We plan and install driverless transport in factories and warehouses, and we sell the trucks as part of our own systems. For the short runs between lines, racks and docks we need a self-driving pallet truck that picks loaded pallets off the floor, carries them and sets them down on the floor. It works in narrow aisles among people on foot, indoors on smooth, dusty concrete. It moves for about a third of the time and is laden for half of that.

A walking operator must be able to take over by hand and drive it out of the way. People will lean on it and pull at it. Our technicians change worn tyres on site with hand tools. The truck joins our fleet software by Wi-Fi and charges itself at our 48 V docks, whose three-pole contacts are centred 125 mm above the floor. We expect to take 200 trucks a year.

| Item | Target or limit |
|---|---|
| Payload | 1,500 kg, centred 600 mm from the back of the forks |
| Pallet | EN 13698-1, 800 × 1,200 mm, entered from the short side: two openings 227.5 mm wide beside a 145 mm block, 100 mm high |
| Pallet raised by | at least 90 mm |
| Length, width, height when driverless | 1,800 × 920 × 2,200 mm at most |
| Turning radius when driverless | 1,600 mm at most |
| Truck mass | 420 kg at most |
| Speed on the level | at least 1.2 m/s empty, 0.9 m/s laden |
| Ramps | short ones of 5%, laden |
| Running time | 4 h between charges |
| Weight leant on the hand control | 700 N |
| Sideways pull at the highest point | 250 N |
| Safety | ISO 3691-4 |
| Cost, parts and assembly | €14,000 at most |

The designer's answer:

**The load must stand on the floor**

A counterbalanced truck keeps its forks free of wheels. With its front axle 150 mm behind the fork face, it must balance 1,500 kg × 0.75 m = 1,125 kg·m. Behind 1,150 mm forks the length limit leaves 0.5 m beyond that axle, so it would weigh over 2.2 t against a limit of 420 kg. So the fork tips carry load wheels.

The pallet sets the forks. Each is 170 wide and centred 190 from the middle, which leaves 32 mm to the centre block and 25 mm outside. Their tops lie at 90 mm and rise 115 mm to 205, so the pallet rises 105 mm.

The wheelbase is 1,187 mm with the forks down and 1,147 raised. The load wheels then take about 70% of the payload and the drive end 30%, some 450 kg. With the truck's own weight I reckon with 6.5 kN on the drive wheel. Two sprung castors, 303 mm either side of the middle, steady the body and leave most of the load on that wheel.

**One cylinder lifts both ends**

A cylinder in each fork, pushing a 40 mm crank on the wheel arm, would need up to 45 kN in a bad case. At 160 bar that is a 60 mm bore, and with its walls it fills the 70 mm under the fork's top plate. So one cylinder stands upright in the body, and a linkage does the rest.

It lifts about 1,600 kg, load and fork frame, or 15.7 kN. A 40 mm bore at 160 bar gives 20 kN. A pump of 1.5 L/min moves it at 20 mm/s, so a lift takes 6 s. A check valve holds the load, and a throttle of 4 L/min limits lowering to 53 mm/s.

Rocker levers of 150 mm and two guide links of the same length keep the forks level. The rocker's 40 mm cranks push a rod in each fork, which swings the wheel arm down. Each arm carries about 5.6 kN, so its rod takes 5.6 × 150/40 = 21 kN, and 45 kN with the load off centre and a bump. The rods are solid 30 × 25 bars. Euler gives 109 kN for a plain bar over 862 mm; the threaded necks bring my estimate down to 70 kN.

**One wheel drives and steers**

Two fixed wheels driven at different speeds cannot turn this truck, because the load wheels do not swivel. One wheel, 210 × 94, therefore drives and turns ±90°.

- **Traction.** Rolling drag at 2% of 1,850 kg is 363 N, or 38 Nm at the wheel. A 0.9 kW motor through 24:1 gives 65 Nm and 1.37 m/s. A 5% ramp asks for 1,270 N, or 133 Nm, which lies within the 195 Nm peak.
- **Brake.** 8 Nm × 24 / 0.105 m = 1,830 N, twice the pull of the ramp.
- **Steering.** A standing tyre takes about 0.6 × 6,500 N × 94/4 mm = 92 Nm to turn. A 200 W servo with 40:1 and 5.4:1 gives 115 Nm, and 345 at peak. A quarter turn takes 1.1 s.
- **Slewing ring.** It bears 50.9 kN static. The wheel's load, with a side pull at 0.6 grip 391 mm below, asks for 31.

The ring and both pinion drives need true seats, which a welded frame loses. They sit in a loose 15 mm deck, milled in one set-up and held by four M10 screws. The wheel's load presses it up against the welded frame. The wheel carrier follows the same rule: flat plates, faced and bored, then screwed and dowelled to two milled webs.

**A handle that stays still**

A handle on the steering axis would sweep round whenever the truck steers itself. I put it at the front of the body, where it steers through an angle sensor. A friction washer gives it feel and a gas spring stands it upright. A switch lets the truck drive by hand only while the handle leans between 15° and 60°.

With 700 N on the lowered grips, 457 mm ahead of the swivel, the 20 mm plate under it sees 115 MPa and the hollow 30 mm spindle 139 MPa. Both are S355.

**Seeing people**

A scanner in each cut front corner looks out through slots in the skirt. Between them they cover front and flanks, except for a narrow wedge beside each flank. A hollow bumper edge switches after 3 mm and gives 14. The navigation lidar stands on a mast at 1,850 mm, with a guard over it.

Laden down a 5% ramp from 1 m/s, with the brake worn to 80% and 0.2 s to respond, the truck stops in about 2.2 m before rolling drag is counted. The field is 2.4 m, so laden speed is held to 1 m/s. That leaves only 0.2 m to spare, and a longer field would strike the floor at the ramp's foot. So the computer must slow the laden truck to 0.6 m/s before each ramp on its map and keep it there until it is off it: by the same sum it then stops in 0.94 m, behind a field of 1.5 m. Neither limit nor field is in the model yet. The rim over the linkage rests on the forks by its own weight of 45 N, and leaves 25 mm for fingers beneath it.

**What 200 a year pays for**

Pressed or cast frames need tools that this volume does not repay. Frames are laser-cut S235 and S355, bent and welded, with pivot eyes reamed in line afterwards. Pins are turned, hardened and ground 42CrMo4. The traction gears and the steering pinion are hobbed from 16MnCr5 and case hardened; the large steering gear is 42CrMo4. The gear case is sand-cast A356 with 6 mm walls and 2° draft.

The cost aim settles the front cover. An injection mould for so large a part would weigh on every truck, so it is ABS sheet, vacuum formed over one tool. That asks for 2° of draft and large radii, and the 5 mm sheet thins to about 3.

Motors, power pack, cylinder, battery, scanners, controllers, tyres and bearings are bought.

**Power and leads**

The battery holds 48 V × 23 Ah = 1,104 Wh, or 276 W over 4 h. Driving averages about 100 W at the stated duty and the electronics another 100, which leaves some 70 W for lifting and steering. Motor leads rise through the steering gear's 60 mm bore and twist with the wheel. Mast leads run inside the posts, fork leads in tubes, and a loop crosses the lift.

**Building it and changing a tyre**

The frames are welded, machined and coated first. Deck, castors and ring go in, then the fork frame is pinned on with shims. Electronics, drive unit, handle and mast follow, then power pack, battery and covers.

For a tyre, the truck stands on blocks. Four screws free the carrier's outer plate; a circlip, bearing and spacer sleeve follow, and the wheel slides off its axle. The gear case stays shut.

**Check against the brief**

- Payload: cylinder and push rods have force in hand; fatigue of forks and welds to be worked out, the whole to be proved under test load.
- Pallet: met, 10 mm clear in height and at least 25 at the sides.
- Pallet raised: met, 105 mm.
- Size: met, 1,607 × 829 × 1,910 mm.
- Turning radius: met, about 1,420 mm with the forks down.
- Mass: estimated at 350 kg; to be weighed.
- Speed: met, 1.37 m/s empty and 1 m/s laden. Forks first it is held to 0.3 m/s.
- Ramps: torque and holding met; the 0.6 m/s limit still to be programmed, the motor's heating to be tested.
- 4 h running: to be tested; the sum empties a new battery, so usable and aged capacity must be worked in.
- Dock: height met, contacts centred at 125 mm; the buyer must still confirm their 21 mm pitch and that the dock reaches 16 mm past the bumper's face.
- Wi-Fi: the bought computer has it; the fleet software's protocol has to be asked for.
- Tyre change on site: only as a whole wheel, since the tyre is pressed onto its hub; to be tried, load wheels too. The buyer has yet to say if spare wheels will do.
- 700 N on the handle: 115 to 196 MPa in plate, spindle and hinge pin; to be tested. Tipping, at 424 Nm about the drive wheel, to be worked out from the centre of gravity.
- 250 N at the top: about 174 MPa in the lidar guard's legs, 24 in the posts; to be tested. It won't tip: 478 Nm against at least 350 kg × 9.81 × 0.19 m = 652.
- ISO 3691-4: missed, because of the weak spots below; to be assessed once they are mended.
- Cost: not costed. The formed cover and laser-cut frames serve it. Parts and hours have to be priced before release.
- Dust: laden, full braking needs a grip of 1,830 / 6,500 = 0.28, and empty far more, as the wheel bears less; both stops to be tested on it, or speed must fall; load-wheel bearings must be sealed.

Three weak spots remain. The cover's nose and the handle stand 18 and 51 mm ahead of the bumper, so only the scanners protect there, and their fields are counted from the handle. Either the bumper must come out past both, or they must move back behind its face. The wedges beside the flanks stay unseen, though the truck swings into them as it turns. Each flank needs a safety sensor looking back along it; its place and its inputs on the safety controller have to be worked out. The steering has no brake. Whether the wheel holds its angle through an unpowered stop has to be tested; if not, the servo must get one, and more room than the 5 mm now above it.

**Blind flanks, untested steering**

Neither the flank sensors nor a steering brake is in the model that follows. Until the flanks are watched, nose and handle guarded, ramps slowed for and the steering tested, it can't be released to drive among people.

design.py (build123d, millimetres) builds the pieces and their assembly, and ends with product, the parts list, where each made piece names the folder of its shop programs. Its other words: bodies: what moves as one, the first standing still; joins: how the copies of a body hold; joints: a tree, each at 0 in the pose drawn; stops: copies that meet at the end of a range; loops: pins that close a linkage; couples: gears, screws, belts and cables; followers: pushed along until they touch; rolls: how it runs on the floor; springs: their two ends; cables: drawn only; order: each copy with the way it comes from, and how far; show: about six seconds of the product at work; along: threaded on before the wire is fixed; carries: the load of its use; yearly: how many are made in a year; spec: the ratings, loads, sizes and flows of such a product; drives: what moves each axis; tools: tool points with their payload. Part 1 of 5:

FILE: design.py
"""Driverless low-lift pallet truck for 1500 kg. x = 0 is the fork face, +x points to the tiller; the forks are down."""
import functools
import math

from build123d import *


LENGTH, WIDTH, HEIGHT = 1607, 829, 1910
PAYLOAD, LOAD_CENTRE = 1500, 600
SIDES = (-1, 1)
EDGE_BREAK = 0.3  # on the open edges of sheets and plates that are too large to tumble

# Body
BODY_Y, BODY_TOP = 394, 630  # half width and height
KNEE_Z, KNEE_R = 405, 120  # where the sides begin to slope in
SHOULDER_Y, SHOULDER_R = 235, 32  # where the slopes meet the top
RIM_X, RIM_T, RIM_Z0 = 64.5, 3, 118  # the black hood over the linkage; the forks lift it, and only its own 45 N bring it down
HOOD_T, HOOD_DEEP, HOOD_LEG_Y = 2, 135, 335  # its back plate, deeper than the stroke, keeps it shut when raised
HOOD_SLOT_Y, HOOD_SCREW_Z, HOOD_SCREW_D, HOOD_SPARE, HOOD_PLUG_D = 360, (250, 320), 8, 2, 15  # it slides on four shoulder screws, 1.5 from the side panels at every height
COLLAR_X, COLLAR_GAP, PAD_Y = 26, 2, 180  # the heel plate's collar slides inside the hood as the levers swing, and ends short of the lugs' eyes
FINGER = 25  # ISO 13854 gap under the rim
PANEL_X0, PANEL_X1, PANEL_Z0, PANEL_Y0, PANEL_T = 66, 166, 85, 152, 3
PANEL_X = (PANEL_X0 + PANEL_X1) / 2
PANEL_SCREW_X, PANEL_SCREW_Y, PANEL_SCREW_Z = (PANEL_X - 25, PANEL_X + 25), 165, 140
STOP_DOWN, BUTTONS_DOWN, BUTTON_HOLE = 32, (83, 139, 195), 22.3  # down the slope; IEC 60947-5-1 panel hole
COVER_X0, COVER_X1, COVER_Z0, COVER_T, COVER_DRAFT = 168, 385, 168, 3.1, 2  # 5 mm sheet, thinned by forming
COVER_BROW_Z, COVER_BROW_X, COVER_BROW_R = 430, 354, 400  # the front leans back above the brow
FACET_X, FACET_Y, COVER_EDGE_R = 258, 391, 16  # corners cut off at 45 degrees
NOSE_X, NOSE_Y, NOSE_Z, NOSE_ROOT_Z, NOSE_DRAFT, NOSE_EDGE_R, NOSE_BLEND_R = 425, 52, 595, 475, 8, 10, 8  # the bulge under the tiller
COVER_SCREW_Z, COVER_WASHER_D, COVER_WASHER_T = 222, 30, 3  # a bright domed washer on each cut corner
RING_D, RING_W, RING_T, RING_Z = 172, 12, 4, 318  # lamp ring on the front
SKIRT_X0, SKIRT_X1, SKIRT_Y, SKIRT_Z0, SKIRT_Z1, SKIRT_R, SKIRT_T = 15, 383, 391, 25, 166, 45, 5
BUMPER_Z1, BUMPER_T, BUMPER_WALL = 80, WIDTH / 2 - SKIRT_Y, 3  # hollow, and as deep in front as on the flanks, so that it gives 14 before anything hard meets
BUMPER_SCREW_X, BUMPER_SCREW_Y, BUMPER_SCREW_Z, BUMPER_LEAD_X = (45, 290), 230, 55, 255
NICHE_Z, NICHE_T, NICHE_TOP, NICHE_W, NICHE_TAB_W = 95, 5, 242, 168, 60  # recess for a corner scanner
SCANNER_D, SCANNER_H, SCANNER_OUT, SCANNER_EARS, SCANNER_EAR_X, SCANNER_LEAD = 60, 70, 43, 38, -24, 26  # it stands inside the steel of its niche, 25 behind the bumper's face
SCAN_Z, SCAN_SLOT_Y, SCAN_WALL_W = 128, 200, 128  # above this height the skirt is cut back, so that each scanner sees 246 degrees
CHARGE_W, CHARGE_H, CHARGE_Z, CHARGE_T, CHARGE_LAND, CHARGE_PITCH, CHARGE_SCREW_Y, CHARGE_LEAD_Y = 220, 68, 125, 7, 3, 21, 100, 72

# Forks
FORK_L, FORK_W, FORK_H = 1150, 170, 75
FORK_Y, FORK_TOP, FORK_T, FORK_R = 190, 90, 5, 15  # the two forks enter an EN 13698-1 pallet
TIP_L, TIP_W, TIP_H, TIP_R, TIP_T, TIP_HEEL, TAPER_X = 85, 100, 45, 40, 4, 25, -900  # the band ends straight, and is butt welded to the channel's walls
WINDOW_X0, WINDOW_X1, WINDOW_W = -1050, -770, 84  # over the load wheels
CONDUIT_D, CONDUIT_X0, CONDUIT_X1, CONDUIT_Z = 15, -760, -80, 62  # passes the tip sensor's lead with its M8 plug
TIP_SENSOR_X, TIP_SENSOR_Z, TIP_SENSOR_SCREWS = -1122, 68, 10
HEEL_T, HEEL_LEG_Y, HEEL_ARCH_Y, HEEL_ARCH_R = 12, 300, 125, 55  # the push rods pass under two arches
RIB_TOP, RIB_BROW_X, BEAM_X1, BEAM_Z, BEAM_T = 540, 58, 62, 143, 20  # the heel plate's two ribs and its cross beam
PALLET_SENSOR = (-315, 115)  # y and z on the heel plate: it faces the pallet's outer block and boards, lifted or not
CLIP_TAB, CLIPS = 11, ((-100, 290, -1), (100, 290, 1), (-300, 190, -1))  # cable clips on the heel plate: y, z and the side of the screw

# Lift linkage
STROKE, LEVER, CRANK = 115, 150, 40
ROCKER_X, ROCKER_Z = 40, 100
ROCKER_LUG_T, ROCKER_LUG_DROP, ROCKER_LUG_TAIL = 20, 30, 60  # the rocker shaft's lugs: thickness, depth under the shaft, and length under the fork's web
LUG_X, LUG_T, LUG_R, LUG_GUSSET, LINK_T, LINK_R = 39, 12, 22, 55, 20, 20
PLAY, END_GAP, LEAD_IN = 3, 1, 0.5  # each side in a fork between two weldments (ISO 13920 B); at a turned tube's ends; on every reamed eye
KEEPER_D, KEEPER_T, KEEPER_R = 40, 4, 15.5  # flange of a slip-fit pin, and where its screw stands
LINK_Y, LINK_Z, RIB_WAY_D, CHEEK_WAY_D = 145, 450, 24, 30  # guide links; holes in the heel ribs and the cheeks let the reamer reach their eyes in line
RAM_Z0, RAM_Z1, RAM_BORE, RAM_ROD, RAM_TUBE, RAM_PORT = 305, 555, 40, 25, 50, 42  # lift cylinder
RAM_FOOT_W, RAM_LUG_TOP, UNION_X, UNION_D = 52, 425, 88, 22  # its cross tube; its lugs run up past the deck; its hose union stands out into the drive bay
PIN_D, ROD_PIN_D, ROCKER_SHAFT_D = 20, 16, 25
FIT, TIGHT, PRESS, GRIND = 0.04, 0.012, 0.02, 0.3  # running play, k5 journals, N7 seats and dowel holes, grinding stock
END_PLAY, FLOAT = 0.8, 0.3  # under a circlip beside welded lugs; at each end of the drive axle
BUSH_OD = {12: 14, 16: 18, 20: 23, 25: 28, 30: 34}  # ISO 3547 wrapped bushes
CIRCLIP = {8: (7.6, 0.8, 3.2, 1.5), 12: (11.5, 1, 3.3, 1.8), 16: (15.2, 1, 3.7, 2.2), 20: (19, 1.2, 4, 2.6), 25: (23.9, 1.2, 4.4, 3), 30: (28.6, 1.5, 5, 3.5)}  # DIN 471: groove, thickness, lug, back
ROCKER_TUBE_D, ROCKER_TUBE_Y, ROCKER_BUSH_L, ROCKER_BOSS_R, ROCKER_WAIST = 44, 222, 25, 25, 238  # the bushes lie close beside the levers: 70 MPa in the tube at rated load
ARM_X, ARM_Z, ARM_TUBE_D, ARM_PLATE_Y, ARM_WRAP = -810, 30, 35, 59, (26, -13)  # each plate wraps 276 degrees of the tube
BLOCK_L, BLOCK_NOTCH_R = 90, 17  # pin blocks inside the fork, and the notch that sinks the pin's ends
ROD_H, ROD_W, ROD_THREAD, ROD_TAP_L, ROD_INSET, EYE_D, EYE_L = 25, 30, 16, 40, 62, 32, 92  # solid push rods: each bears 70 kN before it buckles, and carries 45 with the load off centre
ROLLER_D, ROLLER_W, BOGIE, BOGIE_T, BOGIE_R, SHIM = 85, 70, 55, 10, 20, 2
LIFT_SWITCH_Y = -125
LUG_Y = LINK_T / 2 + PLAY + LUG_T / 2
GRIP = 2 * LUG_Y + LUG_T
ARM_GRIP = FORK_W - 2 * FORK_T
ARM_TUBE_Y = ARM_GRIP / 2 - LUG_T - END_GAP
BOGIE_Y = ROLLER_W / 2 + SHIM + BOGIE_T / 2
RAM_LUG_Y = RAM_FOOT_W / 2 + END_GAP + LUG_T / 2
RAM_GRIP = 2 * RAM_LUG_Y + LUG_T
RIB_Y = FORK_Y + (FORK_W - LUG_T) / 2
ROCKER_LUG_Y = ROCKER_TUBE_Y + END_GAP + ROCKER_LUG_T / 2
ROCKER_CLIP_Y = RIB_Y + LUG_T / 2 + END_PLAY
RISE = math.degrees(math.asin(STROKE / 2 / LEVER))
LEVER_END = (LEVER * math.cos(math.radians(RISE)), STROKE / 2)
ROCKER_CRANK = (CRANK * math.sin(math.radians(RISE)), -CRANK * math.cos(math.radians(RISE)))
ARM_TILT = math.degrees(math.asin((ROLLER_D / 2 - ARM_Z) / LEVER))
ARM_END = (-LEVER * math.cos(math.radians(ARM_TILT)), ROLLER_D / 2 - ARM_Z)
ARM_CRANK = (CRANK * math.sin(math.radians(ARM_TILT)), CRANK * math.cos(math.radians(ARM_TILT)))
ARM_SWING = ARM_TILT + math.degrees(math.asin((STROKE - ARM_END[1]) / LEVER))
PIVOT = (ROCKER_X + LEVER_END[0], ROCKER_Z + LEVER_END[1])
LINK_PIVOT = (LUG_X + LEVER_END[0], LINK_Z + LEVER_END[1])
ROD_REAR = (ROCKER_X + ROCKER_CRANK[0], ROCKER_Z + ROCKER_CRANK[1])
ROD_FRONT = (ARM_X + ARM_CRANK[0], ARM_Z + ARM_CRANK[1])
ROD_L = math.dist(ROD_REAR, ROD_FRONT)
ROD_BAR_L = round(ROD_L - 2 * ROD_INSET)
BOGIE_X = ARM_X + ARM_END[0]

# Drive frame
BULKHEAD_X, BULKHEAD_T, FRAME_TOP = 66, 10, 617
CHEEK_T, CHEEK_X1, CHEEK_ARCH, CHEEK_WINDOW = 20, 345, (150, 205, 262), (222, 322, 427, 478)
SHACKLE_D, SHACKLE_AT, SHACKLE_ROOM = 18, (189, 603), 22  # a lifting hole in each cheek, under the cover, for a 1 t shackle
FOOT_T, SHELF_Z, SHELF_T, SHELF_X1, SHELF_Y0 = 15, 110, 10, 246, 222
DECK_Z, DECK_T, DECK_X1, DECK_RECESS, DECK_HOLE, DECK_GAP = 400, 15, 358, 2, 126, 8  # the deck is screwed up against a welded frame, clear of its beads
LEDGE_T, LEDGE_Y, LEDGE_BEAM_X, LEDGE_PADS = 10, 148, 130, ((221, 110), (296, 138))  # that frame: a ledge on each cheek, a beam on the bulkhead, and pads at the link posts and the front screws
DECK_SCREWS, DECK_SCREW_HOLE = [(x, s * 160) for x in (105, 325) for s in SIDES], 12  # ISO 273 coarse
CASTOR_X, CASTOR_Y, CASTOR_D, CASTOR_W, CASTOR_TRAIL, CASTOR_BOLTS, CASTOR_WELL = 160, 303, 74, 30, 25, 31, 68
CASTOR_PIVOT, CASTOR_SWING, CASTOR_SEAT, CASTOR_ROOF = (22, -66), 12, (-15, 29, -62), -22.8  # a swing arm on two springs gives 10
ROCKER_SLOT, LINK_SLOT, PIN_WINDOWS = (158, 222, 252), (128, 162, 422, 594), ((-90, 90, 532, 578), (52, 148, 282, 328))  # in the bulkhead
GROMMET_D, GROMMETS, HOSE_GROMMET = 30, [(-300, 330), (-70, 440), (70, 440)], (101, 338)  # y and z in the bulkhead for the leads from the forks; x and z in the cheek
BUSH_HOLE, BUSH_BORE, EDGING_T = 18, 15, 2  # a cable bush passes an M12 or a board plug; rubber in the cheeks' windows
LOOM_RING, LOOM_RING_W, LOOM_RING_H, LOOM_BORE, LOOM_TAB = (254, 140), 56, 50, 18, 16  # two rings on the deck, and clips, carry the harness
LOOM_CLIPS, NICHE_CLIP_Z = ((-135, 275, -1), (-102, 545, -1), (102, 545, 1)), 190  # on the bulkhead: y, z and the side of the screw
FRAME_X = BULKHEAD_X + BULKHEAD_T
CHEEK_Y0, CHEEK_Y1 = FORK_Y - CHEEK_T / 2, FORK_Y + CHEEK_T / 2
DECK_TOP = DECK_Z + DECK_T
LEDGE_TOP = DECK_TOP + LEDGE_T

# Drive unit; depths count from the wheel's middle toward the gearbox
STEER_X, STEER_RANGE = 227, 90
WHEEL_D, WHEEL_W, HUB_D, HUB_FAR, HUB_NEAR, HUB_BORE, HUB_DISH, TYRE_GRIP = 210, 94, 170, -18, 33, 26, 150, 0.08
AXLE_D, SLEEVE_D, SLEEVE_L = 25, 32, 18
CHEEK_IN, CARRIER_T, CARRIER_TOP, CARRIER_W = 51, 15, 360, 176
WEB_X, WEB_T, WEB_UP = 76, 20, 93  # the carrier is a box round the motor: three faced plates, screwed and dowelled to two milled webs
GEAR_JOINT, OUTER_JOINT, TOP_JOINT = (165, 208, 186), (108, 165, 136), (-36, 36, 14)  # two screws and a dowel in each edge of a web
WEB_TAP_L, WEB_DOWEL_L, WEB_DOWEL_DEEP, DOWEL_SLIP, TOP_SINK_D, TOP_SINK = 18, 24, 14, 8.05, 15, 8.6  # the dowels are tight in the webs
OUTER_UP = 185  # the outer plate comes off, and the wheel slides off its axle, to change the tyre
SEAT_D, SEAT_FLANGE, SEAT_FLANGE_T, SEAT_PCD, SEAL_D, SEAL_W = 64, 96, 6, 79, 47, 7
BEARINGS = {6202: (15, 35, 11, 21.4), 6204: (20, 47, 14, 28.6), 6205: (25, 52, 15, 33.6)}  # ISO 15: bore, outside, width, inner ring
FAST_MODULE, SLOW_MODULE, PINION_TEETH, FAST_TEETH, SLOW_TEETH, BACKLASH = 1.5, 2, 17, 102, 68, 0.08
SLOW_IN, SLOW_W, FAST_IN, FAST_W, COUNTER_SEAT_D, COUNTER_HUB_D, COUNTER_HUB_L = 69, 22, 96, 16, 18, 30, 24
ANVIL_WAY_D, ANVIL_CAP_W, ANVIL_CAP_GAP = 28, 4, 1  # through the gear plate an anvil backs the countershaft while its outer bearing is pressed on; a cap then shuts the way, clear of the inner bearing
KEYS = {12: (4, 4, 2.5, 1.8), 14: (5, 5, 3, 2.3), 16: (5, 5, 3, 2.3), 18: (6, 6, 3.5, 2.8), 25: (8, 7, 4, 3.3), 26: (8, 7, 4, 3.3)}  # DIN 6885: width, height, depth in shaft and hub
HUB_KEY, FAST_KEY, MOTOR_KEY, BRAKE_KEY, STEER_KEY, ENCODER_KEY = 45, 22, 14, 16, 25, 20  # lengths: 90 MPa on the flanks of the first two at peak torque
OPEN_SEAT = (SLOW_W + 14, SLOW_IN + SLOW_W / 2 + 3)  # length and middle of the output keys' seats, which run out of the axle's end
MOTOR_D, MOTOR_L, MOTOR_PILOT, MOTOR_PCD, MOTOR_SHAFT = 110, 126, 50, 75, 12  # 48 V 0.9 kW
BRAKE_D, BRAKE_L, BRAKE_PCD, BRAKE_BORE, BRAKE_FLANGE_T, RELEASE_PCD = 103, 42.8, 90, 14, 7, 78
CASE_ROOM, CASE_WALL, CASE_DEPTH, CASE_FLANGE, CASE_DRAFT, GASKET_T = (75, 83, 48), 6, 50.5, 10, 2, 0.5
CASE_BOLTS = [(x, s * y) for x, y in ((-51, 73), (30, 92), (125, 89), (222, 41)) for s in SIDES]
CASE_DOWELS, CASE_EAR_R, CASE_BOSS_D = [(80, s * 97) for s in SIDES], 10, 52
RING_BORE, RING_OD, RING_B, RING_PITCH, RING_PCD_IN, RING_PCD_OUT, RING_SINK, RING_N = 80, 165, 22, 124, 97, 148, 5.4, 10  # slewing ring
STEER_MODULE, STEER_TEETH, STEER_PINION_TEETH, STEER_W, STEER_UP = 2, 108, 20, 15, 4
STEER_BOSS_D, STEER_HUB_D, STEER_PILOT, STEER_BORE = 160, 116, 70, 60
STEER_SHAFT, STEER_PINION_L, ENCODER_SHAFT, SERVO_PILOT, SERVO_PCD, SERVO_FLANGE, SERVO_L = 16, 32, 12, 50, 70, 8, 175
STEER_DOWEL_R, DOWEL_D, STEER_STOP_R, STEER_STOP_D, STEER_STOP_ANGLE = 68, 8, 92, 12, 82
CHEEK_OUT = CHEEK_IN + CARRIER_T
CARRIER_H = CARRIER_TOP - CARRIER_T - WHEEL_D / 2
COUNTER_UP = SLOW_MODULE * (PINION_TEETH + SLOW_TEETH) / 2
MOTOR_UP = COUNTER_UP + FAST_MODULE * (PINION_TEETH + FAST_TEETH) / 2
COUNTER_OUT = FAST_IN + COUNTER_HUB_L
CASE_SEAT = COUNTER_OUT + 1 - CHEEK_OUT - GASKET_T
STEER_CENTRES = STEER_MODULE * (STEER_TEETH + STEER_PINION_TEETH) / 2
RING_Z0 = DECK_Z + DECK_RECESS - RING_B
PINION_Z = CARRIER_TOP + STEER_UP

# Mast
POST_X, POST_Y, POST_D, POST_W, POST_T, POST_R, POST_TOP = 110, 110, 40, 60, 3, 6, 1745
FOOT_PLATE_T, FOOT_PLATE_Y, MAST_BOLT_X = 10, 210, (92, 146)
GUSSET_H, GUSSET_T, GUSSET_Y, RUNG_PITCH = 80, 8, 148, 90
STRIP_Z0, STRIP_Z1, STRIP_W, STRIP_T = 1435, 1740, 22, 10
SCREEN_Z, SCREEN_W, SCREEN_H, SCREEN_T, SCREEN_PLATE_T, VESA = 1317, 210, 112, 44, 4, 75  # VESA 75
CROWN_X0, CROWN_T = 63, 5  # the plate on top of the posts
HEAD_X, HEAD_L, HEAD_T, HEAD_R, HEAD_TOP = 156, 130, 4, 8, 1850
HEAD_W = 220  # it reaches 23 over each post's bore, so that the leads pass with their M12 plugs
GUARD_T, GUARD_BAR, GUARD_LEG = 3, 18, 14
LIDAR_D, LIDAR_H, LIDAR_SCREWS = 64, 42, 32
CAMERA_X, CAMERA_Z, CAMERA_TILT, CAMERA_W, BRACKET_T, BRACKET_Z, BRACKET_H, BRACKET_SCREW_Y = 270, 1728, 45, 90, 3, 1763, 24, 32
CAMERA_SPAN, CAMERA_T, SPOT_SPAN, SPOT_T = (-8, 61), 54, (-60, -12), 44
CAMERA_SCREWS, SPOT_SCREWS = (12, 44), (-46, -26)
MAST_Z0 = FRAME_TOP + FOOT_PLATE_T
CROWN_TOP = POST_TOP + CROWN_T
HEAD_X1 = HEAD_X + HEAD_L / 2

# Tiller; the arm's sizes count from its hinge
TILLER_X, TILLER_Z, TILLER_SWIVEL, TILLER_TILT = 376, 676, 80, 75
BRIDGE_W, BRIDGE_T, BRIDGE_TOP = 84, 20, 627
TIE_X0, TIE_X1, TIE_T, TIE_BOLT_X = 212, 316, 12, (230, 298)
SOCKET_D, SOCKET_L, SOCKET_FLANGE_T, SOCKET_PCD, SOCKET_BUSH_L, SOCKET_WELL, SENSOR_PCD, SENSOR_T = 58, 51, 8, 71, 15, 44, 51, 14  # housing of two plain bushes
FRICTION_D, FRICTION_T, THRUST_D, THRUST_T, WAVE_H, WAVE_T, WAVE_SHIM = 50, 2, 42, 1.5, 3, 0.8, 1  # a wave spring draws the table onto a friction washer with 350 N: 3 N m
TABLE_D, TABLE_T, SPINDLE_D, SPINDLE_END, SPINDLE_L, SWIVEL_STOP_R, SWIVEL_STOP_D = 80, 8, 30, 25, 77, 31, 8
TILLER_W, TILLER_BACK, TILLER_FRONT, TILLER_FRONT_TOP, TILLER_H, TILLER_T, TILLER_MOUTH = 60, 35, 31, 12, 289, 3, 30
TILLER_PIN_D, EAR_T, EAR_Y, GAS_PIN_D, SPACER_L = 12, 10, 21.5, 8, 11
GAS_LOW, GAS_HIGH = (20, -14), (0, 150)
CAM_R, CAM_TILT, CAM_GAP, SWITCH_SCREW_Z = 26, (15, 60), 1.5, (38, 52)  # the truck drives by hand only while the tiller switch stands over the cam
GRIP_LEAN, GRIP_U, GRIP_ROOT, GRIP_D, TILLER_SCREW_Z = 14, 180, 60, 32, (254, 276)
GRIP_LOOP = [(165, 118), (118, 152), (66, 112), (36, 20)]  # along and across the head
TIE_TOP = BRIDGE_TOP - BRIDGE_T
SOCKET_TOP = BRIDGE_TOP + SOCKET_FLANGE_T
SPINDLE_CLIP_Z = 1 - SOCKET_L
WELL_Z = SPINDLE_CLIP_Z + CIRCLIP[SPINDLE_D][1] + 2 * WAVE_SHIM + WAVE_H + THRUST_T
TABLE_TOP = SOCKET_TOP + 1 + TABLE_T
TILLER_FOOT = TABLE_TOP - TILLER_Z
GAS_L = math.dist(GAS_LOW, GAS_HIGH)

# Electrics: middle (x, z) on a plate, or (y, z) on the bulkhead, then length, width and height
PLATE_T, PLATE_X0, PLATE_X1, PLATE_Z0, PLATE_Z1, PLATE_Z2 = 6, 250, 135, 175, 484, 594
PLATE_SCREWS = [(262, 187), (335, 450), (147, 580), (333, 584)]
TRACTION_UNIT = ((297, 285), (86, 160, 46))
STEERING_UNIT = ((285, 531), (100, 82, 32))
CONTACTOR_UNIT = ((185, 531), (76, 82, 42))
CONVERTER_UNIT = ((297, 245), (80, 90, 34))
SAFETY_UNIT = ((297, 355), (86, 110, 44))
COMPUTER_UNIT = ((0, 535), (170, 120, 48))
BOARD_AT, BOARD_L, BOARD_W, BOARD_T, BOARD_INSET, STANDOFF_L = (243, 533), 160, 84, 1.6, 5, 8
BOARD_PLUGS = [(-63 + 14 * k, y) for y in (-27, -11) for k in range(10)]
BATTERY, BATTERY_Y, BATTERY_SCREW_Y, BATTERY_SCREW_Z = (160, 150, 265), 297, 45, 402
PUMP_X, PUMP_Y, PUMP_Z, PUMP_BLOCK, PUMP_BLOCK_H, PUMP_FOOT_T, PUMP_SCREWS, PUMP_PORT = 178, 290, 320, 96, 60, 12, (58, 40), (34, 18)

PITCH = {3: 0.5, 4: 0.7, 5: 0.8, 6: 1, 8: 1.25, 10: 1.5, 16: 2}  # ISO 262
CLEAR = {3: 3.4, 4: 4.5, 5: 5.5, 6: 6.6, 8: 9, 10: 11}  # ISO 273
X, Y, Z = Vector(1, 0, 0), Vector(0, 1, 0), Vector(0, 0, 1)
CUT = Mode.SUBTRACT


# ---------------------------------------------------------------- sketches and features

def polar(r, angle):
    return r * math.cos(math.radians(angle)), r * math.sin(math.radians(angle))


def circle_of(d, count, start=0):
    return [polar(d / 2, start + 360 * k / count) for k in range(count)]


def corners(x, y):
    return [(a * x, b * y) for a in SIDES for b in SIDES]


def outline(*points):
    """A face through (x, y) or (x, y, corner radius)."""
    stops = []
    for before, here, after in zip(points[-1:] + points[:-1], points, points[1:] + points[:1]):
        p = Vector(*here[:2])
        a, b = (Vector(*before[:2]) - p).normalized(), (Vector(*after[:2]) - p).normalized()
        if len(here) > 2 and here[2]:
            half = math.radians(a.get_angle(b)) / 2
            leg = here[2] / math.tan(half)
            stops.append((p + a * leg, p + (a + b).normalized() * (here[2] / math.sin(half) - here[2]), p + b * leg))
        else:
            stops.append((p, None, p))
    edges = []
    for (start, middle, end), following in zip(stops, stops[1:] + stops[:1]):
        if middle is not None:
            edges.append(Edge.make_three_point_arc(start, middle, end))
        if (following[0] - end).length > 1e-6:
            edges.append(Edge.make_line(end, following[0]))
    face = Face(Wire(edges))
    return face if face.normal_at().Z > 0 else -face


def inset(path, t):
    """An open path that turns left, moved t to its left."""
    ways = [(Vector(*b[:2]) - Vector(*a[:2])).normalized() for a, b in zip(path, path[1:])]
    lefts = [Z.cross(w) for w in ways]
    moved = []
    for p, a, b in zip(path, lefts[:1] + lefts, lefts + lefts[-1:]):
        q = Vector(*p[:2]) + (a + b) * (t / (1 + a.dot(b)))
        moved.append((q.X, q.Y, p[2] - t) if len(p) > 2 else (q.X, q.Y))
    return moved


def bent(path, t):
    """The section of a sheet of thickness t whose outside follows the path."""
    return outline(*path, *inset(path, t)[::-1])


def mirrored(half):
    """A path and its image across x = 0."""
    return [*half, *[(-p[0], *p[1:]) for p in half[::-1]]]


def wrapped(*circles):
    """The face inside a band round the circles (x, y, r), taken anticlockwise."""
    normals = []
    for a, b in zip(circles, circles[1:] + circles[:1]):
        normals.append(math.degrees(math.atan2(b[1] - a[1], b[0] - a[0]) - math.acos((a[2] - b[2]) / math.dist(a[:2], b[:2]))))
    on = lambda c, angle: Vector(*c[:2]) + Vector(*polar(c[2], angle))
    edges = []
    for c, following, arrive, leave in zip(circles, circles[1:] + circles[:1], normals[-1:] + normals[:-1], normals):
        edges.append(Edge.make_three_point_arc(on(c, arrive), on(c, arrive + (leave - arrive) % 360 / 2), on(c, leave)))
        edges.append(Edge.make_line(on(c, leave), on(following, leave)))
    return Face(Wire(edges))


def oblong(x0, x1, y0, y1, r=0):
    return outline((x0, y0, r), (x1, y0, r), (x1, y1, r), (x0, y1, r))


def gear_teeth(module, teeth):
    """Involute teeth of 20 degrees, one of them on +x."""
    pitch, pressure = module * teeth / 2, math.radians(20)
    base, tip, root = pitch * math.cos(pressure), pitch + module, pitch - 1.25 * module
    involute = lambda r: math.tan(math.acos(base / r)) - math.acos(base / r)
    half = lambda r: math.degrees((math.pi * module / 2 - BACKLASH) / 2 / pitch + involute(pitch) - involute(max(r, base)))
    low = max(base, root)
    radii = (low, (low + tip) / 2 - 0.1 * module, tip)
    edges = []
    for k in range(teeth):
        at, step = 360 * k / teeth, 360 / teeth
        point = lambda r, side: polar(r, at + side * half(r))
        if root < base:
            edges.append(Edge.make_line(point(root, -1), point(low, -1)))
        edges.append(Edge.make_three_point_arc(*[point(r, -1) for r in radii]))
        edges.append(Edge.make_three_point_arc(point(tip, -1), polar(tip, at), point(tip, 1)))
        edges.append(Edge.make_three_point_arc(*[point(r, 1) for r in radii[::-1]]))
        if root < base:
            edges.append(Edge.make_line(point(low, 1), point(root, 1)))
        edges.append(Edge.make_three_point_arc(point(root, 1), polar(root, at + step / 2), polar(root, at + step - half(root))))
    return Face(Wire(edges))


def slab(face, axis, start, end, mode=Mode.ADD):
    """Extrudes a face along an axis: a (y, z) face along X, an (x, z) face along Y, an (x, y) face along Z."""
    plane = Plane.YZ if axis is X else Plane.XZ if axis is Y else Plane.XY
    extrude((plane * face).moved(Location(axis * start)), amount=end - start, dir=axis, mode=mode)


def block(x0, x1, y0, y1, z0, z1, r=0, mode=Mode.ADD):
    slab(oblong(x0, x1, y0, y1, r), Z, z0, z1, mode)


def pegs(d, points, way, length, mode=Mode.ADD):
    """Round bars that start at the points."""
    with Locations(*[Plane(Vector(p), z_dir=way).location for p in points]):
        Cylinder(d / 2, length, align=(Align.CENTER, Align.CENTER, Align.MIN), mode=mode)


def holes(d, points, way, depth):
    pegs(d, points, way, depth, CUT)


def eyes(d, points, thickness):
    """Reamed holes at (x, z) through a plate that lies about y = 0, with a lead-in at both ends."""
    holes(d, [(x, -thickness / 2, z) for x, z in points], Y, thickness)
    with Locations(*[facing((x, s * thickness / 2, z), Y * -s) for x, z in points for s in SIDES]):
        Cone(d / 2 + LEAD_IN, d / 2, LEAD_IN, align=(Align.CENTER, Align.CENTER, Align.MIN), mode=CUT)


def keeper_tap(angle, centre=(0, 0)):
    """The thread for the screw that holds a pin's flange."""
    x, z = polar(KEEPER_R, angle)
    holes(5, [(centre[0] + x, -LUG_T / 2, centre[1] + z)], Y, LUG_T)


def blind_taps(d, points, way, depth):
    holes(d, points, way, depth)
    holes(d - PITCH[d], points, way, depth + 3 * PITCH[d])


def countersunk(d, points, way, depth):
    holes(CLEAR[d], points, way, depth)
    with Locations(*[Plane(Vector(p), z_dir=way).location for p in points]):
        Cone(1.12 * d, d / 2, 0.62 * d, align=(Align.CENTER, Align.CENTER, Align.MIN), mode=CUT)


def level(points, z):
    return [(x, y, z) for x, y in points]


def turned(*section, mode=Mode.ADD):
    """Revolves (diameter, z) or (diameter, z, chamfer) about Z."""
    points = []
    for before, here, after in zip(section[-1:] + section[:-1], section, section[1:] + section[:1]):
        p = Vector(here[0] / 2, here[1])
        ends = [p + (Vector(q[0] / 2, q[1]) - p).normalized() * here[2] for q in (before, after)] if len(here) > 2 else [p]
        points += [(q.X, q.Y) for q in ends]
    revolve(Plane.XZ * outline(*points), Axis.Z, mode=mode)


def groove(d, z):
    """The DIN 471 groove in a shaft of diameter d, from z upward."""
    floor, t = CIRCLIP[d][:2]
    turned((floor, z), (d + 2, z), (d + 2, z + t + 0.1), (floor, z + t + 0.1), mode=CUT)


def key_seat(d, length, z, sides=(1,)):
    """The DIN 6885 seat on +x of a shaft, or on both sides, its middle at z."""
    w, _, depth, _ = KEYS[d]
    for s in sides:
        slab(oblong(-w / 2, w / 2, z - length / 2, z + length / 2, w / 2), X, *sorted((s * (d / 2 - depth), s * (d / 2 + 0.5))), CUT)


def keyway(d, z0, z1, sides=(1,)):
    w, _, _, depth = KEYS[d]
    for s in sides:
        block(*sorted((0, s * (d / 2 + depth))), -w / 2, w / 2, z0, z1, mode=CUT)


def creased(part, edge):
    a, b = [face.normal_at(edge @ 0.5) for face in part.faces() if edge in face.edges()]
    return a.get_angle(b) > 2


def break_edges(sheet, t):
    """Chamfers what is cut so far in a sheet of thickness t, on both faces."""
    chamfer(sheet.edges().filter_by(lambda e: abs(e.length - t) > 0.01 and creased(sheet.part, e)), EDGE_BREAK)


def facing(point, out, x_dir=None):
    """A place whose z points out of the work."""
    return Plane(Vector(point), x_dir=x_dir, z_dir=out).location


def arch(z0):
    """The body's outline seen from the forks."""
    return mirrored([(BODY_Y, z0), (BODY_Y, KNEE_Z, KNEE_R), (SHOULDER_Y, BODY_TOP, SHOULDER_R)])


def skirt_path(x=SKIRT_X1, y=SKIRT_Y, r=SKIRT_R):
    return [(SKIRT_X0, -y), (x, -y, r), (x, y, r), (SKIRT_X0, y)]


def on_slope(side, down):
    """A place on a side panel's slope, z pointing out of it."""
    fall = Vector(0, side * (BODY_Y - SHOULDER_Y), KNEE_Z - BODY_TOP).normalized()
    return Plane(Vector(PANEL_X, side * SHOULDER_Y, BODY_TOP) + fall * down, x_dir=X, z_dir=X.cross(fall) * side).location


def on_facet(side, z=0):
    """A place inside a cut corner of the cover, on the skirt corner's diagonal, x pointing out."""
    out = Vector(1, side, 0).normalized()
    back = (SKIRT_X1 + SKIRT_Y - FACET_X - FACET_Y) / math.sqrt(2) + COVER_T
    return Plane(Vector(SKIRT_X1, side * SKIRT_Y, z) - out * back, x_dir=out, z_dir=Z).location


# ---------------------------------------------------------------- fork frame

def make_fork_channel(brushed=True):
    w, low, tip = FORK_W / 2, FORK_TOP - FORK_H, TIP_L - FORK_L
    with BuildPart() as fork:
        slab(bent(mirrored([(w, low), (w, FORK_TOP, FORK_R)]), FORK_T), X, tip, 0)
        slab(outline((tip, low), (TAPER_X, low), (tip, FORK_TOP - TIP_H)), Y, -w, w, CUT)
        block(WINDOW_X0, WINDOW_X1, -WINDOW_W / 2, WINDOW_W / 2, low, FORK_TOP, 12, CUT)
        slab(oblong(ARM_X - BLOCK_NOTCH_R, ARM_X + BLOCK_NOTCH_R, low - BLOCK_NOTCH_R - 1, ARM_Z + BLOCK_NOTCH_R, BLOCK_NOTCH_R), Y, -w, w, CUT)
        if brushed:
            break_edges(fork, FORK_T)
    return fork.part


def make_pin_block():
    low, w = FORK_TOP - FORK_H - ARM_Z, BLOCK_L / 2
    with BuildPart() as plate:
        slab(outline((-w, low), (w, low), (w, LUG_R + 2, 12), (-w, LUG_R + 2, 12)), Y, -LUG_T / 2, LUG_T / 2)
        eyes(PIN_D, [(0, 0)], LUG_T)
    return plate.part


def tip_path():
    root = TIP_L - FORK_L
    half = [(root, FORK_W / 2), (root - TIP_HEEL, FORK_W / 2, TIP_R), (-FORK_L, TIP_W / 2, TIP_R)]
    return [*half, *[(p[0], -p[1], *p[2:]) for p in half[::-1]]]


def make_tip_plate():
    with BuildPart() as plate:
        slab(outline(*tip_path()), Z, FORK_TOP - FORK_T, FORK_TOP)
        holes(4, [(TIP_SENSOR_X, s * TIP_SENSOR_SCREWS, FORK_TOP) for s in SIDES], -Z, FORK_T)
    return plate.part


def make_tip_band():
    with BuildPart() as band:
        slab(bent(tip_path(), TIP_T), Z, FORK_TOP - TIP_H, FORK_TOP - FORK_T)
        holes(16, [(-FORK_L, 0, TIP_SENSOR_Z)], X, TIP_T)
    return band.part


def make_conduit():
    with BuildPart() as tube:
        Cylinder(CONDUIT_D / 2, CONDUIT_X1 - CONDUIT_X0, align=(Align.CENTER, Align.CENTER, Align.MIN))
        Hole(CONDUIT_D / 2 - 1.5)
    return tube.part


def hood_screws(x):
    return [(x, s * HOOD_SLOT_Y, z) for s in SIDES for z in HOOD_SCREW_Z]


def make_heel_plate(brushed=True):
    low, top, outer = FORK_TOP - FORK_H, FORK_TOP - FORK_T, RIB_Y - LUG_T
    foot = mirrored([(-HEEL_LEG_Y, FORK_TOP, 6), (-HEEL_LEG_Y, low, 6), (-outer, low), (-outer, top, 12), (-HEEL_ARCH_Y, top, HEEL_ARCH_R), (-HEEL_ARCH_Y, low)])
    with BuildPart() as plate:
        slab(outline(*inset(arch(FORK_TOP), RIM_T + COLLAR_GAP), *foot), X, 0, HEEL_T)
        holes(HOOD_PLUG_D, hood_screws(0), X, HEEL_T)  # the hood's screws go in here
        if brushed:
            break_edges(plate, HEEL_T)
        holes(12, [(0, *PALLET_SENSOR)], X, HEEL_T)  # M12 x 1 for the pallet sensor, countersunk at both mouths
        with Locations(facing((0, *PALLET_SENSOR), X), facing((HEEL_T, *PALLET_SENSOR), -X)):
            Cone(6 + LEAD_IN, 6, LEAD_IN, align=(Align.CENTER, Align.CENTER, Align.MIN), mode=CUT)
        holes(4, [(0, y + s * CLIP_TAB, z) for y, z, s in CLIPS], X, HEEL_T)
    return plate.part


def make_heel_beam():
    """Keeps the push rods' thrust from spreading the forks."""
    with BuildPart() as beam:
        block(HEEL_T, BEAM_X1, LUG_T / 2 - RIB_Y, RIB_Y - LUG_T / 2, 0, BEAM_T)
        for y, _, _ in CLIPS[:2]:  # the tip sensors' leads pass here
            block(0, HEEL_T + 13, y - 11, y + 11, 0, BEAM_T, 8, CUT)
    return beam.part


def make_heel_rim(brushed=True):
    with BuildPart() as rim:
        slab(bent(arch(RIM_Z0), RIM_T), X, 0, RIM_X)
        if brushed:
            break_edges(rim, RIM_T)
    return rim.part


def make_heel_collar():
    with BuildPart() as collar:
        slab(bent(inset(arch(RIM_Z0), RIM_T + COLLAR_GAP), RIM_T), X, HEEL_T, COLLAR_X)
    return collar.part


def make_hood_back():
    slope, r = (BODY_TOP - KNEE_Z) / (BODY_Y - SHOULDER_Y), HOOD_SCREW_D / 2 + 0.3
    top = BODY_TOP - HOOD_DEEP
    opening = mirrored([(-HOOD_LEG_Y, RIM_Z0), (-HOOD_LEG_Y, top - (HOOD_LEG_Y - SHOULDER_Y) * slope, SHOULDER_R), (-SHOULDER_Y, top, SHOULDER_R)])
    low, high = HOOD_SCREW_Z[0] - STROKE - HOOD_SPARE - HOOD_SCREW_D / 2, HOOD_SCREW_Z[1] + HOOD_SPARE + HOOD_SCREW_D / 2
    with BuildPart() as plate:
        slab(outline(*inset(arch(RIM_Z0), RIM_T), *opening), X, RIM_X - HOOD_T, RIM_X)
        for s in SIDES:
            slab(oblong(s * HOOD_SLOT_Y - r, s * HOOD_SLOT_Y + r, low, high, r), X, RIM_X - HOOD_T, RIM_X, CUT)
    return plate.part


def make_lug():
    foot = HEEL_T - LUG_X
    with BuildPart() as lug:
        slab(outline((foot, -LUG_R), (LUG_R, -LUG_R, LUG_R), (LUG_R, LUG_R, LUG_R), (foot + 8, LUG_GUSSET), (foot, LUG_GUSSET)), Y, -LUG_T / 2, LUG_T / 2)
        eyes(PIN_D, [(0, 0)], LUG_T)
        keeper_tap(180)
    return lug.part


def make_cylinder_lug():
    """A rib as well: it takes the cylinder's moment up the bulkhead to the deck."""
    foot, top = BULKHEAD_X - LUG_X, RAM_LUG_TOP - RAM_Z0
    with BuildPart() as lug:
        slab(outline((foot, -LUG_R), (foot, top), (foot - 14, top, 6), (-LUG_R, LUG_R, LUG_R), (-LUG_R, -LUG_R, LUG_R)), Y, -LUG_T / 2, LUG_T / 2)
        eyes(PIN_D, [(0, 0)], LUG_T)
        keeper_tap(0)
    return lug.part


def make_heel_rib():
    """Stands in line with a fork's outer wall, and holds the rocker shaft."""
    low, nose = FORK_TOP - FORK_H, ROCKER_X + LUG_R
    with BuildPart() as rib:
        slab(outline((HEEL_T, low), (ROCKER_X, low, 6), (nose, ROCKER_Z - 30, 30), (nose, BEAM_Z + 60), (RIB_BROW_X, LINK_Z + RIB_WAY_D / 2, 30), (HEEL_T + 16, RIB_TOP, 6), (HEEL_T, RIB_TOP)),
             Y, -LUG_T / 2, LUG_T / 2)
        eyes(ROCKER_SHAFT_D, [(ROCKER_X, ROCKER_Z)], LUG_T)
        holes(RIB_WAY_D, [(LUG_X, -LUG_T / 2, LINK_Z)], Y, LUG_T)
    return rib.part


def make_rocker_lug():
    """Holds the rocker shaft close beside a lever. Its tail passes through the heel plate's arch and is welded under the fork's web."""
    low, nose, web = ROCKER_Z - ROCKER_LUG_DROP, ROCKER_X + LUG_R, FORK_TOP - FORK_T
    with BuildPart() as lug:
        slab(outline((HEEL_T, web), (-ROCKER_LUG_TAIL, web), (-ROCKER_LUG_TAIL, web - FORK_T), (0, low, 10), (nose, low, LUG_R), (nose, BEAM_Z), (HEEL_T, BEAM_Z)),
             Y, -ROCKER_LUG_T / 2, ROCKER_LUG_T / 2)
        eyes(ROCKER_SHAFT_D, [(ROCKER_X, ROCKER_Z)], ROCKER_LUG_T)
    return lug.part


# ---------------------------------------------------------------- lift linkage

def bushed_tube(d, half, shaft, bush_length):
    seat, bore, deep = BUSH_OD[shaft], shaft + 1, half - bush_length
    with BuildPart() as tube:
        turned((seat, -half, 0.5), (d, -half, 1), (d, half, 1), (seat, half, 0.5), (seat, deep), (bore, deep), (bore, -deep), (seat, -deep))
    return tube.part


def make_rocker_tube():
    return bushed_tube(ROCKER_TUBE_D, ROCKER_TUBE_Y, ROCKER_SHAFT_D, ROCKER_BUSH_L)


def make_rocker_plate():
    x, z = polar(2 * ROCKER_BOSS_R + 1, ROCKER_WAIST)
    with BuildPart() as plate:
        slab(wrapped((0, 0, ROCKER_BOSS_R), (*ROCKER_CRANK, 16), (*LEVER_END, LUG_R)), Y, -LUG_T / 2, LUG_T / 2)
        holes(ROCKER_TUBE_D + 0.3, [(0, -LUG_T / 2, 0)], Y, LUG_T)
        holes(2 * ROCKER_BOSS_R, [(x, -LUG_T / 2, z)], Y, LUG_T)  # its waist clears the heel plate at full lift
        eyes(ROD_PIN_D, [ROCKER_CRANK], LUG_T)
        eyes(PIN_D, [LEVER_END], LUG_T)
        keeper_tap(180 + RISE, LEVER_END)
    return plate.part


def make_rocker_shaft():
    y = ROCKER_CLIP_Y
    with BuildPart() as shaft:
        turned((0, -y - 4), (ROCKER_SHAFT_D - FIT, -y - 4, 0.8), (ROCKER_SHAFT_D - FIT, y + 4, 0.8), (0, y + 4))
        groove(ROCKER_SHAFT_D, y)
        groove(ROCKER_SHAFT_D, -y - 1.3)
    return shaft.part


def make_guide_link():
    with BuildPart() as link:
        slab(wrapped((0, 0, LINK_R + 2), (*LEVER_END, LINK_R + 2)), Y, -LINK_T / 2, LINK_T / 2)
        eyes(BUSH_OD[PIN_D], [(0, 0), LEVER_END], LINK_T)
    return link.part


def pin_seat(d):
    return d + (2 * PRESS if d > 18 else PRESS)  # r6 in an H7 eye


def headed_pin(d, grip, seat):
    """The head stands on z = 0; the seat under it, led in by a taper, is tight in the first eye, so that the pin cannot turn; a circlip closes the other end."""
    t = CIRCLIP[d][1]
    head, end = (3 if d > 12 else 2), -grip - END_PLAY - t - 2.2
    with BuildPart() as pin:
        turned((0, end), (d - FIT, end, 0.6), (d - FIT, -seat), (pin_seat(d), seat / 8 - seat), (pin_seat(d), 0), (d + 5, 0), (d + 5, head, 0.5), (0, head))
        groove(d, -grip - END_PLAY - t - 0.1)
    return pin.part


def flanged_pin(grip):
    """Slides in by hand; the flange stands on z = 0, and one screw through it keeps the pin in and still."""
    with BuildPart() as pin:
        turned((0, -grip - 1), (PIN_D - FIT, -grip - 1, 1), (PIN_D - FIT, 0), (KEEPER_D, 0), (KEEPER_D, KEEPER_T, 0.5), (0, KEEPER_T))
        holes(CLEAR[5], [(KEEPER_R, 0, 0)], Z, KEEPER_T)
    return pin.part


def make_link_pin():
    return flanged_pin(GRIP)


def make_cylinder_pin():
    return flanged_pin(RAM_GRIP)


def make_rod_pin():
    return headed_pin(ROD_PIN_D, GRIP, LUG_T)


def make_arm_pin():
    return headed_pin(PIN_D, ARM_GRIP, LUG_T)


def make_bogie_pin():
    return headed_pin(PIN_D, 2 * ARM_PLATE_Y + LUG_T, LUG_T)


def make_roller_axle():
    return headed_pin(PIN_D, 2 * BOGIE_Y + BOGIE_T, BOGIE_T)


def make_push_rod():
    with BuildPart() as rod:
        Box(ROD_H, ROD_W, ROD_BAR_L)
        for s in SIDES:
            blind_taps(ROD_THREAD, [(0, 0, s * ROD_BAR_L / 2)], Z * -s, ROD_TAP_L)
    return rod.part


def make_rod_eye():
    with BuildPart() as eye:
        Sphere(EYE_D / 2, rotation=(0, 0, 90))
        turned((0, 0), (ROD_THREAD, 0), (ROD_THREAD, EYE_L, 1.3), (0, EYE_L))
        block(-EYE_D, EYE_D, -LINK_T / 2, LINK_T / 2, -EYE_D, EYE_L, mode=Mode.INTERSECT)
        holes(BUSH_OD[ROD_PIN_D], [(0, -LINK_T / 2, 0)], Y, LINK_T)
    return eye.part


def make_arm_tube():
    return bushed_tube(ARM_TUBE_D, ARM_TUBE_Y, PIN_D, LINK_T)


def make_arm_plate():
    (x, z), (nose, low) = ARM_END, ARM_WRAP
    with BuildPart() as plate:
        slab(outline((nose, low, 8), (nose, 27, 20), (x - LUG_R, z + LUG_R, LUG_R), (x - LUG_R, z - LUG_R, LUG_R), (-18, -17), (-18, low)), Y, -LUG_T / 2, LUG_T / 2)
        holes(ARM_TUBE_D, [(0, -LUG_T / 2, 0)], Y, LUG_T)  # a 7 mm fillet runs round the tube on the inner side: 72 MPa at rated load
        eyes(PIN_D, [ARM_END], LUG_T)
    return plate.part


def make_arm_crank():
    x, z = ARM_CRANK
    with BuildPart() as crank:
        slab(outline((-25, 0), (25, 0), (x + 15, z + 17, 16), (x - 15, z + 17, 16)), Y, -LUG_T / 2, LUG_T / 2)
        holes(ARM_TUBE_D, [(0, -LUG_T / 2, 0)], Y, LUG_T)  # saddle on the tube
        eyes(ROD_PIN_D, [ARM_CRANK], LUG_T)
    return crank.part


def make_bogie_plate():
    with BuildPart() as plate:
        slab(wrapped((-BOGIE, 0, BOGIE_R), (0, 0, BOGIE_R + 4), (BOGIE, 0, BOGIE_R), (0, 0, BOGIE_R + 4)), Y, -BOGIE_T / 2, BOGIE_T / 2)
        eyes(PIN_D, [(s * BOGIE, 0) for s in SIDES], BOGIE_T)
        eyes(BUSH_OD[PIN_D], [(0, 0)], BOGIE_T)
    return plate.part

# ---------------------------------------------------------------- drive frame

def unit_screws(unit):
    """The four fixing holes of an electrical unit, about its middle."""
    length, width, _ = unit[1]
    return corners(length / 2 - 8, width / 2 - 6)


def make_bulkhead(brushed=True):
    y0, y1, top = ROCKER_SLOT
    low, inside = SKIRT_Z0 + FOOT_T, BODY_Y - SKIRT_Y + SKIRT_T
    foot = mirrored([(-y1, low), (-y1, top, 10), (-y0, top, 10), (-y0, low + 20, 10)])
    with BuildPart() as plate:
        slab(outline(*inset(arch(low), inside), *foot), X, BULKHEAD_X, FRAME_X)
        block(BULKHEAD_X, FRAME_X, -BODY_Y, BODY_Y, FRAME_TOP, BODY_TOP, mode=CUT)
        for s in SIDES:
            slab(oblong(*sorted((s * LINK_SLOT[0], s * LINK_SLOT[1])), *LINK_SLOT[2:], 8), X, BULKHEAD_X, FRAME_X, CUT)
        for window in PIN_WINDOWS:  # the cylinder's two pins go in and out here
            slab(oblong(*window, 12), X, BULKHEAD_X, FRAME_X, CUT)
        if brushed:
            break_edges(plate, BULKHEAD_T)
        holes(GROMMET_D, [(BULKHEAD_X, y, z) for y, z in (*GROMMETS, (0, RAM_Z0 + RAM_PORT))], X, BULKHEAD_T)
        holes(6, hood_screws(BULKHEAD_X), X, BULKHEAD_T)
        holes(5, [(BULKHEAD_X, y + s * LOOM_TAB, z) for y, z, s in LOOM_CLIPS], X, BULKHEAD_T)
        holes(12, [(BULKHEAD_X, LIFT_SWITCH_Y, ROCKER_Z + z) for z in (0, STROKE)], X, BULKHEAD_T)  # M12 x 1
        holes(8, [(BULKHEAD_X, BATTERY_Y + s * BATTERY_SCREW_Y, BATTERY_SCREW_Z) for s in SIDES], X, BULKHEAD_T)
        holes(4, [(BULKHEAD_X, y, COMPUTER_UNIT[0][1] + z) for y, z in unit_screws(COMPUTER_UNIT)], X, BULKHEAD_T)
    return plate.part


def make_cheek(brushed=True):
    toe, seat, lean = SKIRT_X1 - SKIRT_T, TIE_TOP - TIE_T, math.tan(math.radians(COVER_DRAFT))
    rest = lambda x: (x, BODY_TOP - COVER_T - 0.3 - (x - COVER_X0) * lean)  # the cover's top lies here
    arch_x, arch_z0, arch_z1 = CHEEK_ARCH
    with BuildPart() as plate:
        slab(outline((arch_x, SKIRT_Z0), (toe, SKIRT_Z0), (toe, NICHE_Z), (CHEEK_X1, NICHE_Z + 30, 10), (CHEEK_X1, seat, 10), (TIE_X0 - 2, seat), rest(TIE_X0 - 2), rest(COVER_X0), (COVER_X0, FRAME_TOP),
                     (FRAME_X, FRAME_TOP), (FRAME_X, arch_z1), (arch_x, arch_z0, 30)), Y, -CHEEK_T / 2, CHEEK_T / 2)
        slab(oblong(*CHEEK_WINDOW, 12), Y, -CHEEK_T / 2, CHEEK_T / 2, CUT)
        if brushed:
            break_edges(plate, CHEEK_T)
        eyes(BUSH_OD[PIN_D], [PIVOT], CHEEK_T)
        for d, (x, z) in ((GROMMET_D, HOSE_GROMMET), (CHEEK_WAY_D, LINK_PIVOT), (SHACKLE_D, SHACKLE_AT)):
            holes(d, [(x, -CHEEK_T / 2, z)], Y, CHEEK_T)
        holes(6, [(x, -CHEEK_T / 2, z) for x, z in PLATE_SCREWS], Y, CHEEK_T)
        holes(8, [(PUMP_X + x, -CHEEK_T / 2, PUMP_Z + z) for x, z in corners(*PUMP_SCREWS)], Y, CHEEK_T)
        blind_taps(10, [(x, 0, FRAME_TOP) for x in MAST_BOLT_X], -Z, 24)
        blind_taps(10, [(x, 0, seat) for x in TIE_BOLT_X], -Z, 24)
    return plate.part


def pinion_centre(side):
    x, y = polar(STEER_CENTRES, side * 45)
    return STEER_X + x, y


def servo_screws(side):
    x, y = pinion_centre(side)
    return [(x + a, y + b) for a, b in circle_of(SERVO_PCD, 4, 45)]


def about_steering(points):
    return [(STEER_X + x, y) for x, y in points]


def deck_stops():
    return about_steering([polar(STEER_STOP_R, s * STEER_STOP_ANGLE) for s in SIDES])


def ring_screws():
    return [(LOOM_RING[0], s * (LOOM_RING[1] - LOOM_TAB)) for s in SIDES]


def make_deck_frame():
    """Ties the cheeks to the bulkhead and carries the link posts; the drive wheel's load presses the deck up against it."""
    (x0, y0), (x1, y1) = LEDGE_PADS
    half = [(FRAME_X, CHEEK_Y0), (CHEEK_X1, CHEEK_Y0), (CHEEK_X1, y1, 6), (x1, y1, 5), (x1, LEDGE_Y, 4), (x0, LEDGE_Y, 4), (x0, y0, 8), (LEDGE_BEAM_X, y0, 20)]
    with BuildPart() as frame:
        slab(outline(*half, *[(p[0], -p[1], *p[2:]) for p in half[::-1]]), Z, DECK_TOP, LEDGE_TOP)
        holes(DECK_SCREW_HOLE, level(DECK_SCREWS, DECK_TOP), Z, LEDGE_T)
    return frame.part


def make_deck():
    """A flat plate that carries all the seats of the steering; a gap at one of its screws is shimmed, so that the ring's seat stays flat."""
    with BuildPart() as deck:
        block(FRAME_X + DECK_GAP, DECK_X1, DECK_GAP - CHEEK_Y0, CHEEK_Y0 - DECK_GAP, DECK_Z, DECK_TOP, 6)
        holes(10, level(DECK_SCREWS, DECK_Z), Z, DECK_T)
        holes(DECK_HOLE, [(STEER_X, 0, DECK_Z)], Z, DECK_T)
        holes(RING_OD + FIT, [(STEER_X, 0, DECK_Z)], Z, DECK_RECESS)
        holes(5, level(about_steering(circle_of(RING_PCD_OUT, RING_N)) + ring_screws(), DECK_Z), Z, DECK_T)
        holes(STEER_STOP_D - PRESS, level(deck_stops(), DECK_Z), Z, DECK_T)
        for s in SIDES:
            holes(SERVO_PILOT, level([pinion_centre(s)], DECK_Z), Z, DECK_T)
            holes(5, level(servo_screws(s), DECK_Z), Z, DECK_T)
    return deck.part


def make_link_post():
    foot = LEDGE_TOP - LINK_PIVOT[1]
    with BuildPart() as post:
        slab(outline((-46, foot), (38, foot), (LUG_R - 3, LUG_R + 1, LUG_R), (3 - LUG_R, LUG_R + 1, LUG_R)), Y, -LUG_T / 2, LUG_T / 2)
        eyes(PIN_D, [(0, 0)], LUG_T)
        keeper_tap(270)
    return post.part


def make_foot_plate(brushed=True):
    x, y, r = SKIRT_X1 - SKIRT_T, SKIRT_Y - SKIRT_T, SKIRT_R - SKIRT_T
    with BuildPart() as plate:
        slab(outline((BULKHEAD_X, CHEEK_Y1), (x, CHEEK_Y1), (x, y, r), (BULKHEAD_X, y)), Z, -FOOT_T / 2, FOOT_T / 2)
        with Locations((CASTOR_X, CASTOR_Y)):
            Hole(CASTOR_WELL)
        if brushed:
            break_edges(plate, FOOT_T)
    return plate.part


def make_shelf():
    y, step = SKIRT_Y - SKIRT_T, PIVOT[0] + 28
    with BuildPart() as plate:
        slab(outline((FRAME_X, SHELF_Y0), (step, SHELF_Y0, 6), (step, CHEEK_Y1), (SHELF_X1, CHEEK_Y1), (SHELF_X1, y), (FRAME_X, y)), Z, -SHELF_T / 2, SHELF_T / 2)
        with Locations((CASTOR_X, CASTOR_Y)), GridLocations(2 * CASTOR_BOLTS, 2 * CASTOR_BOLTS, 2, 2):
            Hole(4)
    return plate.part


def make_skirt(brushed=True):
    notch = SKIRT_X1 - FACET_X
    with BuildPart() as skirt:
        slab(bent(skirt_path(), SKIRT_T), Z, SKIRT_Z0, SKIRT_Z1)
        block(SKIRT_X0, PANEL_X0, -SKIRT_Y, SKIRT_Y, RIM_Z0 - FINGER, SKIRT_Z1, mode=CUT)  # the heel rim comes down here
        for s in SIDES:
            block(FACET_X, SKIRT_X1, *sorted((s * (SKIRT_Y - notch), s * SKIRT_Y)), NICHE_Z - NICHE_T, SKIRT_Z1, mode=CUT)  # the scanners look out here
            block(COVER_X0, SKIRT_X1, *sorted((s * SCAN_SLOT_Y, s * SKIRT_Y)), SCAN_Z, SKIRT_Z1, mode=CUT)  # and along the flanks and the front
        if brushed:
            break_edges(skirt, SKIRT_T)
        for s in SIDES:
            holes(5, [(x, s * SKIRT_Y, PANEL_SCREW_Z) for x in PANEL_SCREW_X], Y * -s, SKIRT_T)
            holes(5, [(x, s * SKIRT_Y, BUMPER_SCREW_Z) for x in BUMPER_SCREW_X], Y * -s, SKIRT_T)
            holes(5, [(SKIRT_X1, s * BUMPER_SCREW_Y, BUMPER_SCREW_Z)], -X, SKIRT_T)
            holes(5, [(SKIRT_X1, s * CHARGE_SCREW_Y, CHARGE_Z)], -X, SKIRT_T)
        holes(24, [(SKIRT_X1, CHARGE_LEAD_Y, CHARGE_Z)], -X, SKIRT_T)
        holes(12, [(BUMPER_LEAD_X, -SKIRT_Y, BUMPER_SCREW_Z)], Y, SKIRT_T)
    return skirt.part


def make_scanner_niche():
    corner, root = (SKIRT_X1 + SKIRT_Y - FACET_X - FACET_Y) / math.sqrt(2) + COVER_T, NICHE_T + 2
    w, wall, tab = NICHE_W / 2, SCAN_WALL_W / 2, NICHE_TAB_W / 2
    with BuildPart() as niche:
        slab(bent([(-NICHE_T, NICHE_TOP), (-NICHE_T, NICHE_Z - NICHE_T, 2 * NICHE_T), (root, NICHE_Z - NICHE_T)], NICHE_T), Y, -w, w)
        slab(outline(*mirrored([(w, 0), (w, SCAN_Z), (wall, SCAN_Z), (wall, SKIRT_Z1 + 4, 4), (tab, SKIRT_Z1 + 24, 10), (tab, NICHE_TOP, 10)])), X, -NICHE_T, root, Mode.INTERSECT)
        slab(outline((root, -w), (corner - w, -w), (corner, 0, SKIRT_R), (corner - w, w), (root, w)), Z, NICHE_Z - NICHE_T, NICHE_Z)
        holes(4, [(SCANNER_OUT + SCANNER_EAR_X, s * SCANNER_EARS, NICHE_Z) for s in SIDES], -Z, NICHE_T)
        holes(BUSH_HOLE, [(0, 0, NICHE_Z + SCANNER_LEAD)], -X, NICHE_T)
        holes(5, [(0, 0, COVER_SCREW_Z), (0, LOOM_TAB, NICHE_CLIP_Z)], -X, NICHE_T)
    return niche.part


def electrics_plate():
    (x, z), r = SHACKLE_AT, SHACKLE_ROOM
    with BuildPart() as plate:
        slab(outline((PLATE_X0, PLATE_Z0, 5), (CHEEK_X1, PLATE_Z0, 5), (CHEEK_X1, PLATE_Z2, 5), (PLATE_X1, PLATE_Z2, 5), (PLATE_X1, PLATE_Z1, 5), (CHEEK_WINDOW[1] + 3, PLATE_Z1, 12),
                     (CHEEK_WINDOW[1] + 3, CHEEK_WINDOW[2] - 3, 12), (PLATE_X0, CHEEK_WINDOW[2] - 3, 5)), Y, -PLATE_T / 2, PLATE_T / 2)
        slab(oblong(x - r, x + r, z - r, z + r, 8), Y, -PLATE_T / 2, PLATE_T / 2, CUT)
        holes(CLEAR[6], [(x, -PLATE_T / 2, z) for x, z in PLATE_SCREWS], Y, PLATE_T)
    return plate.part
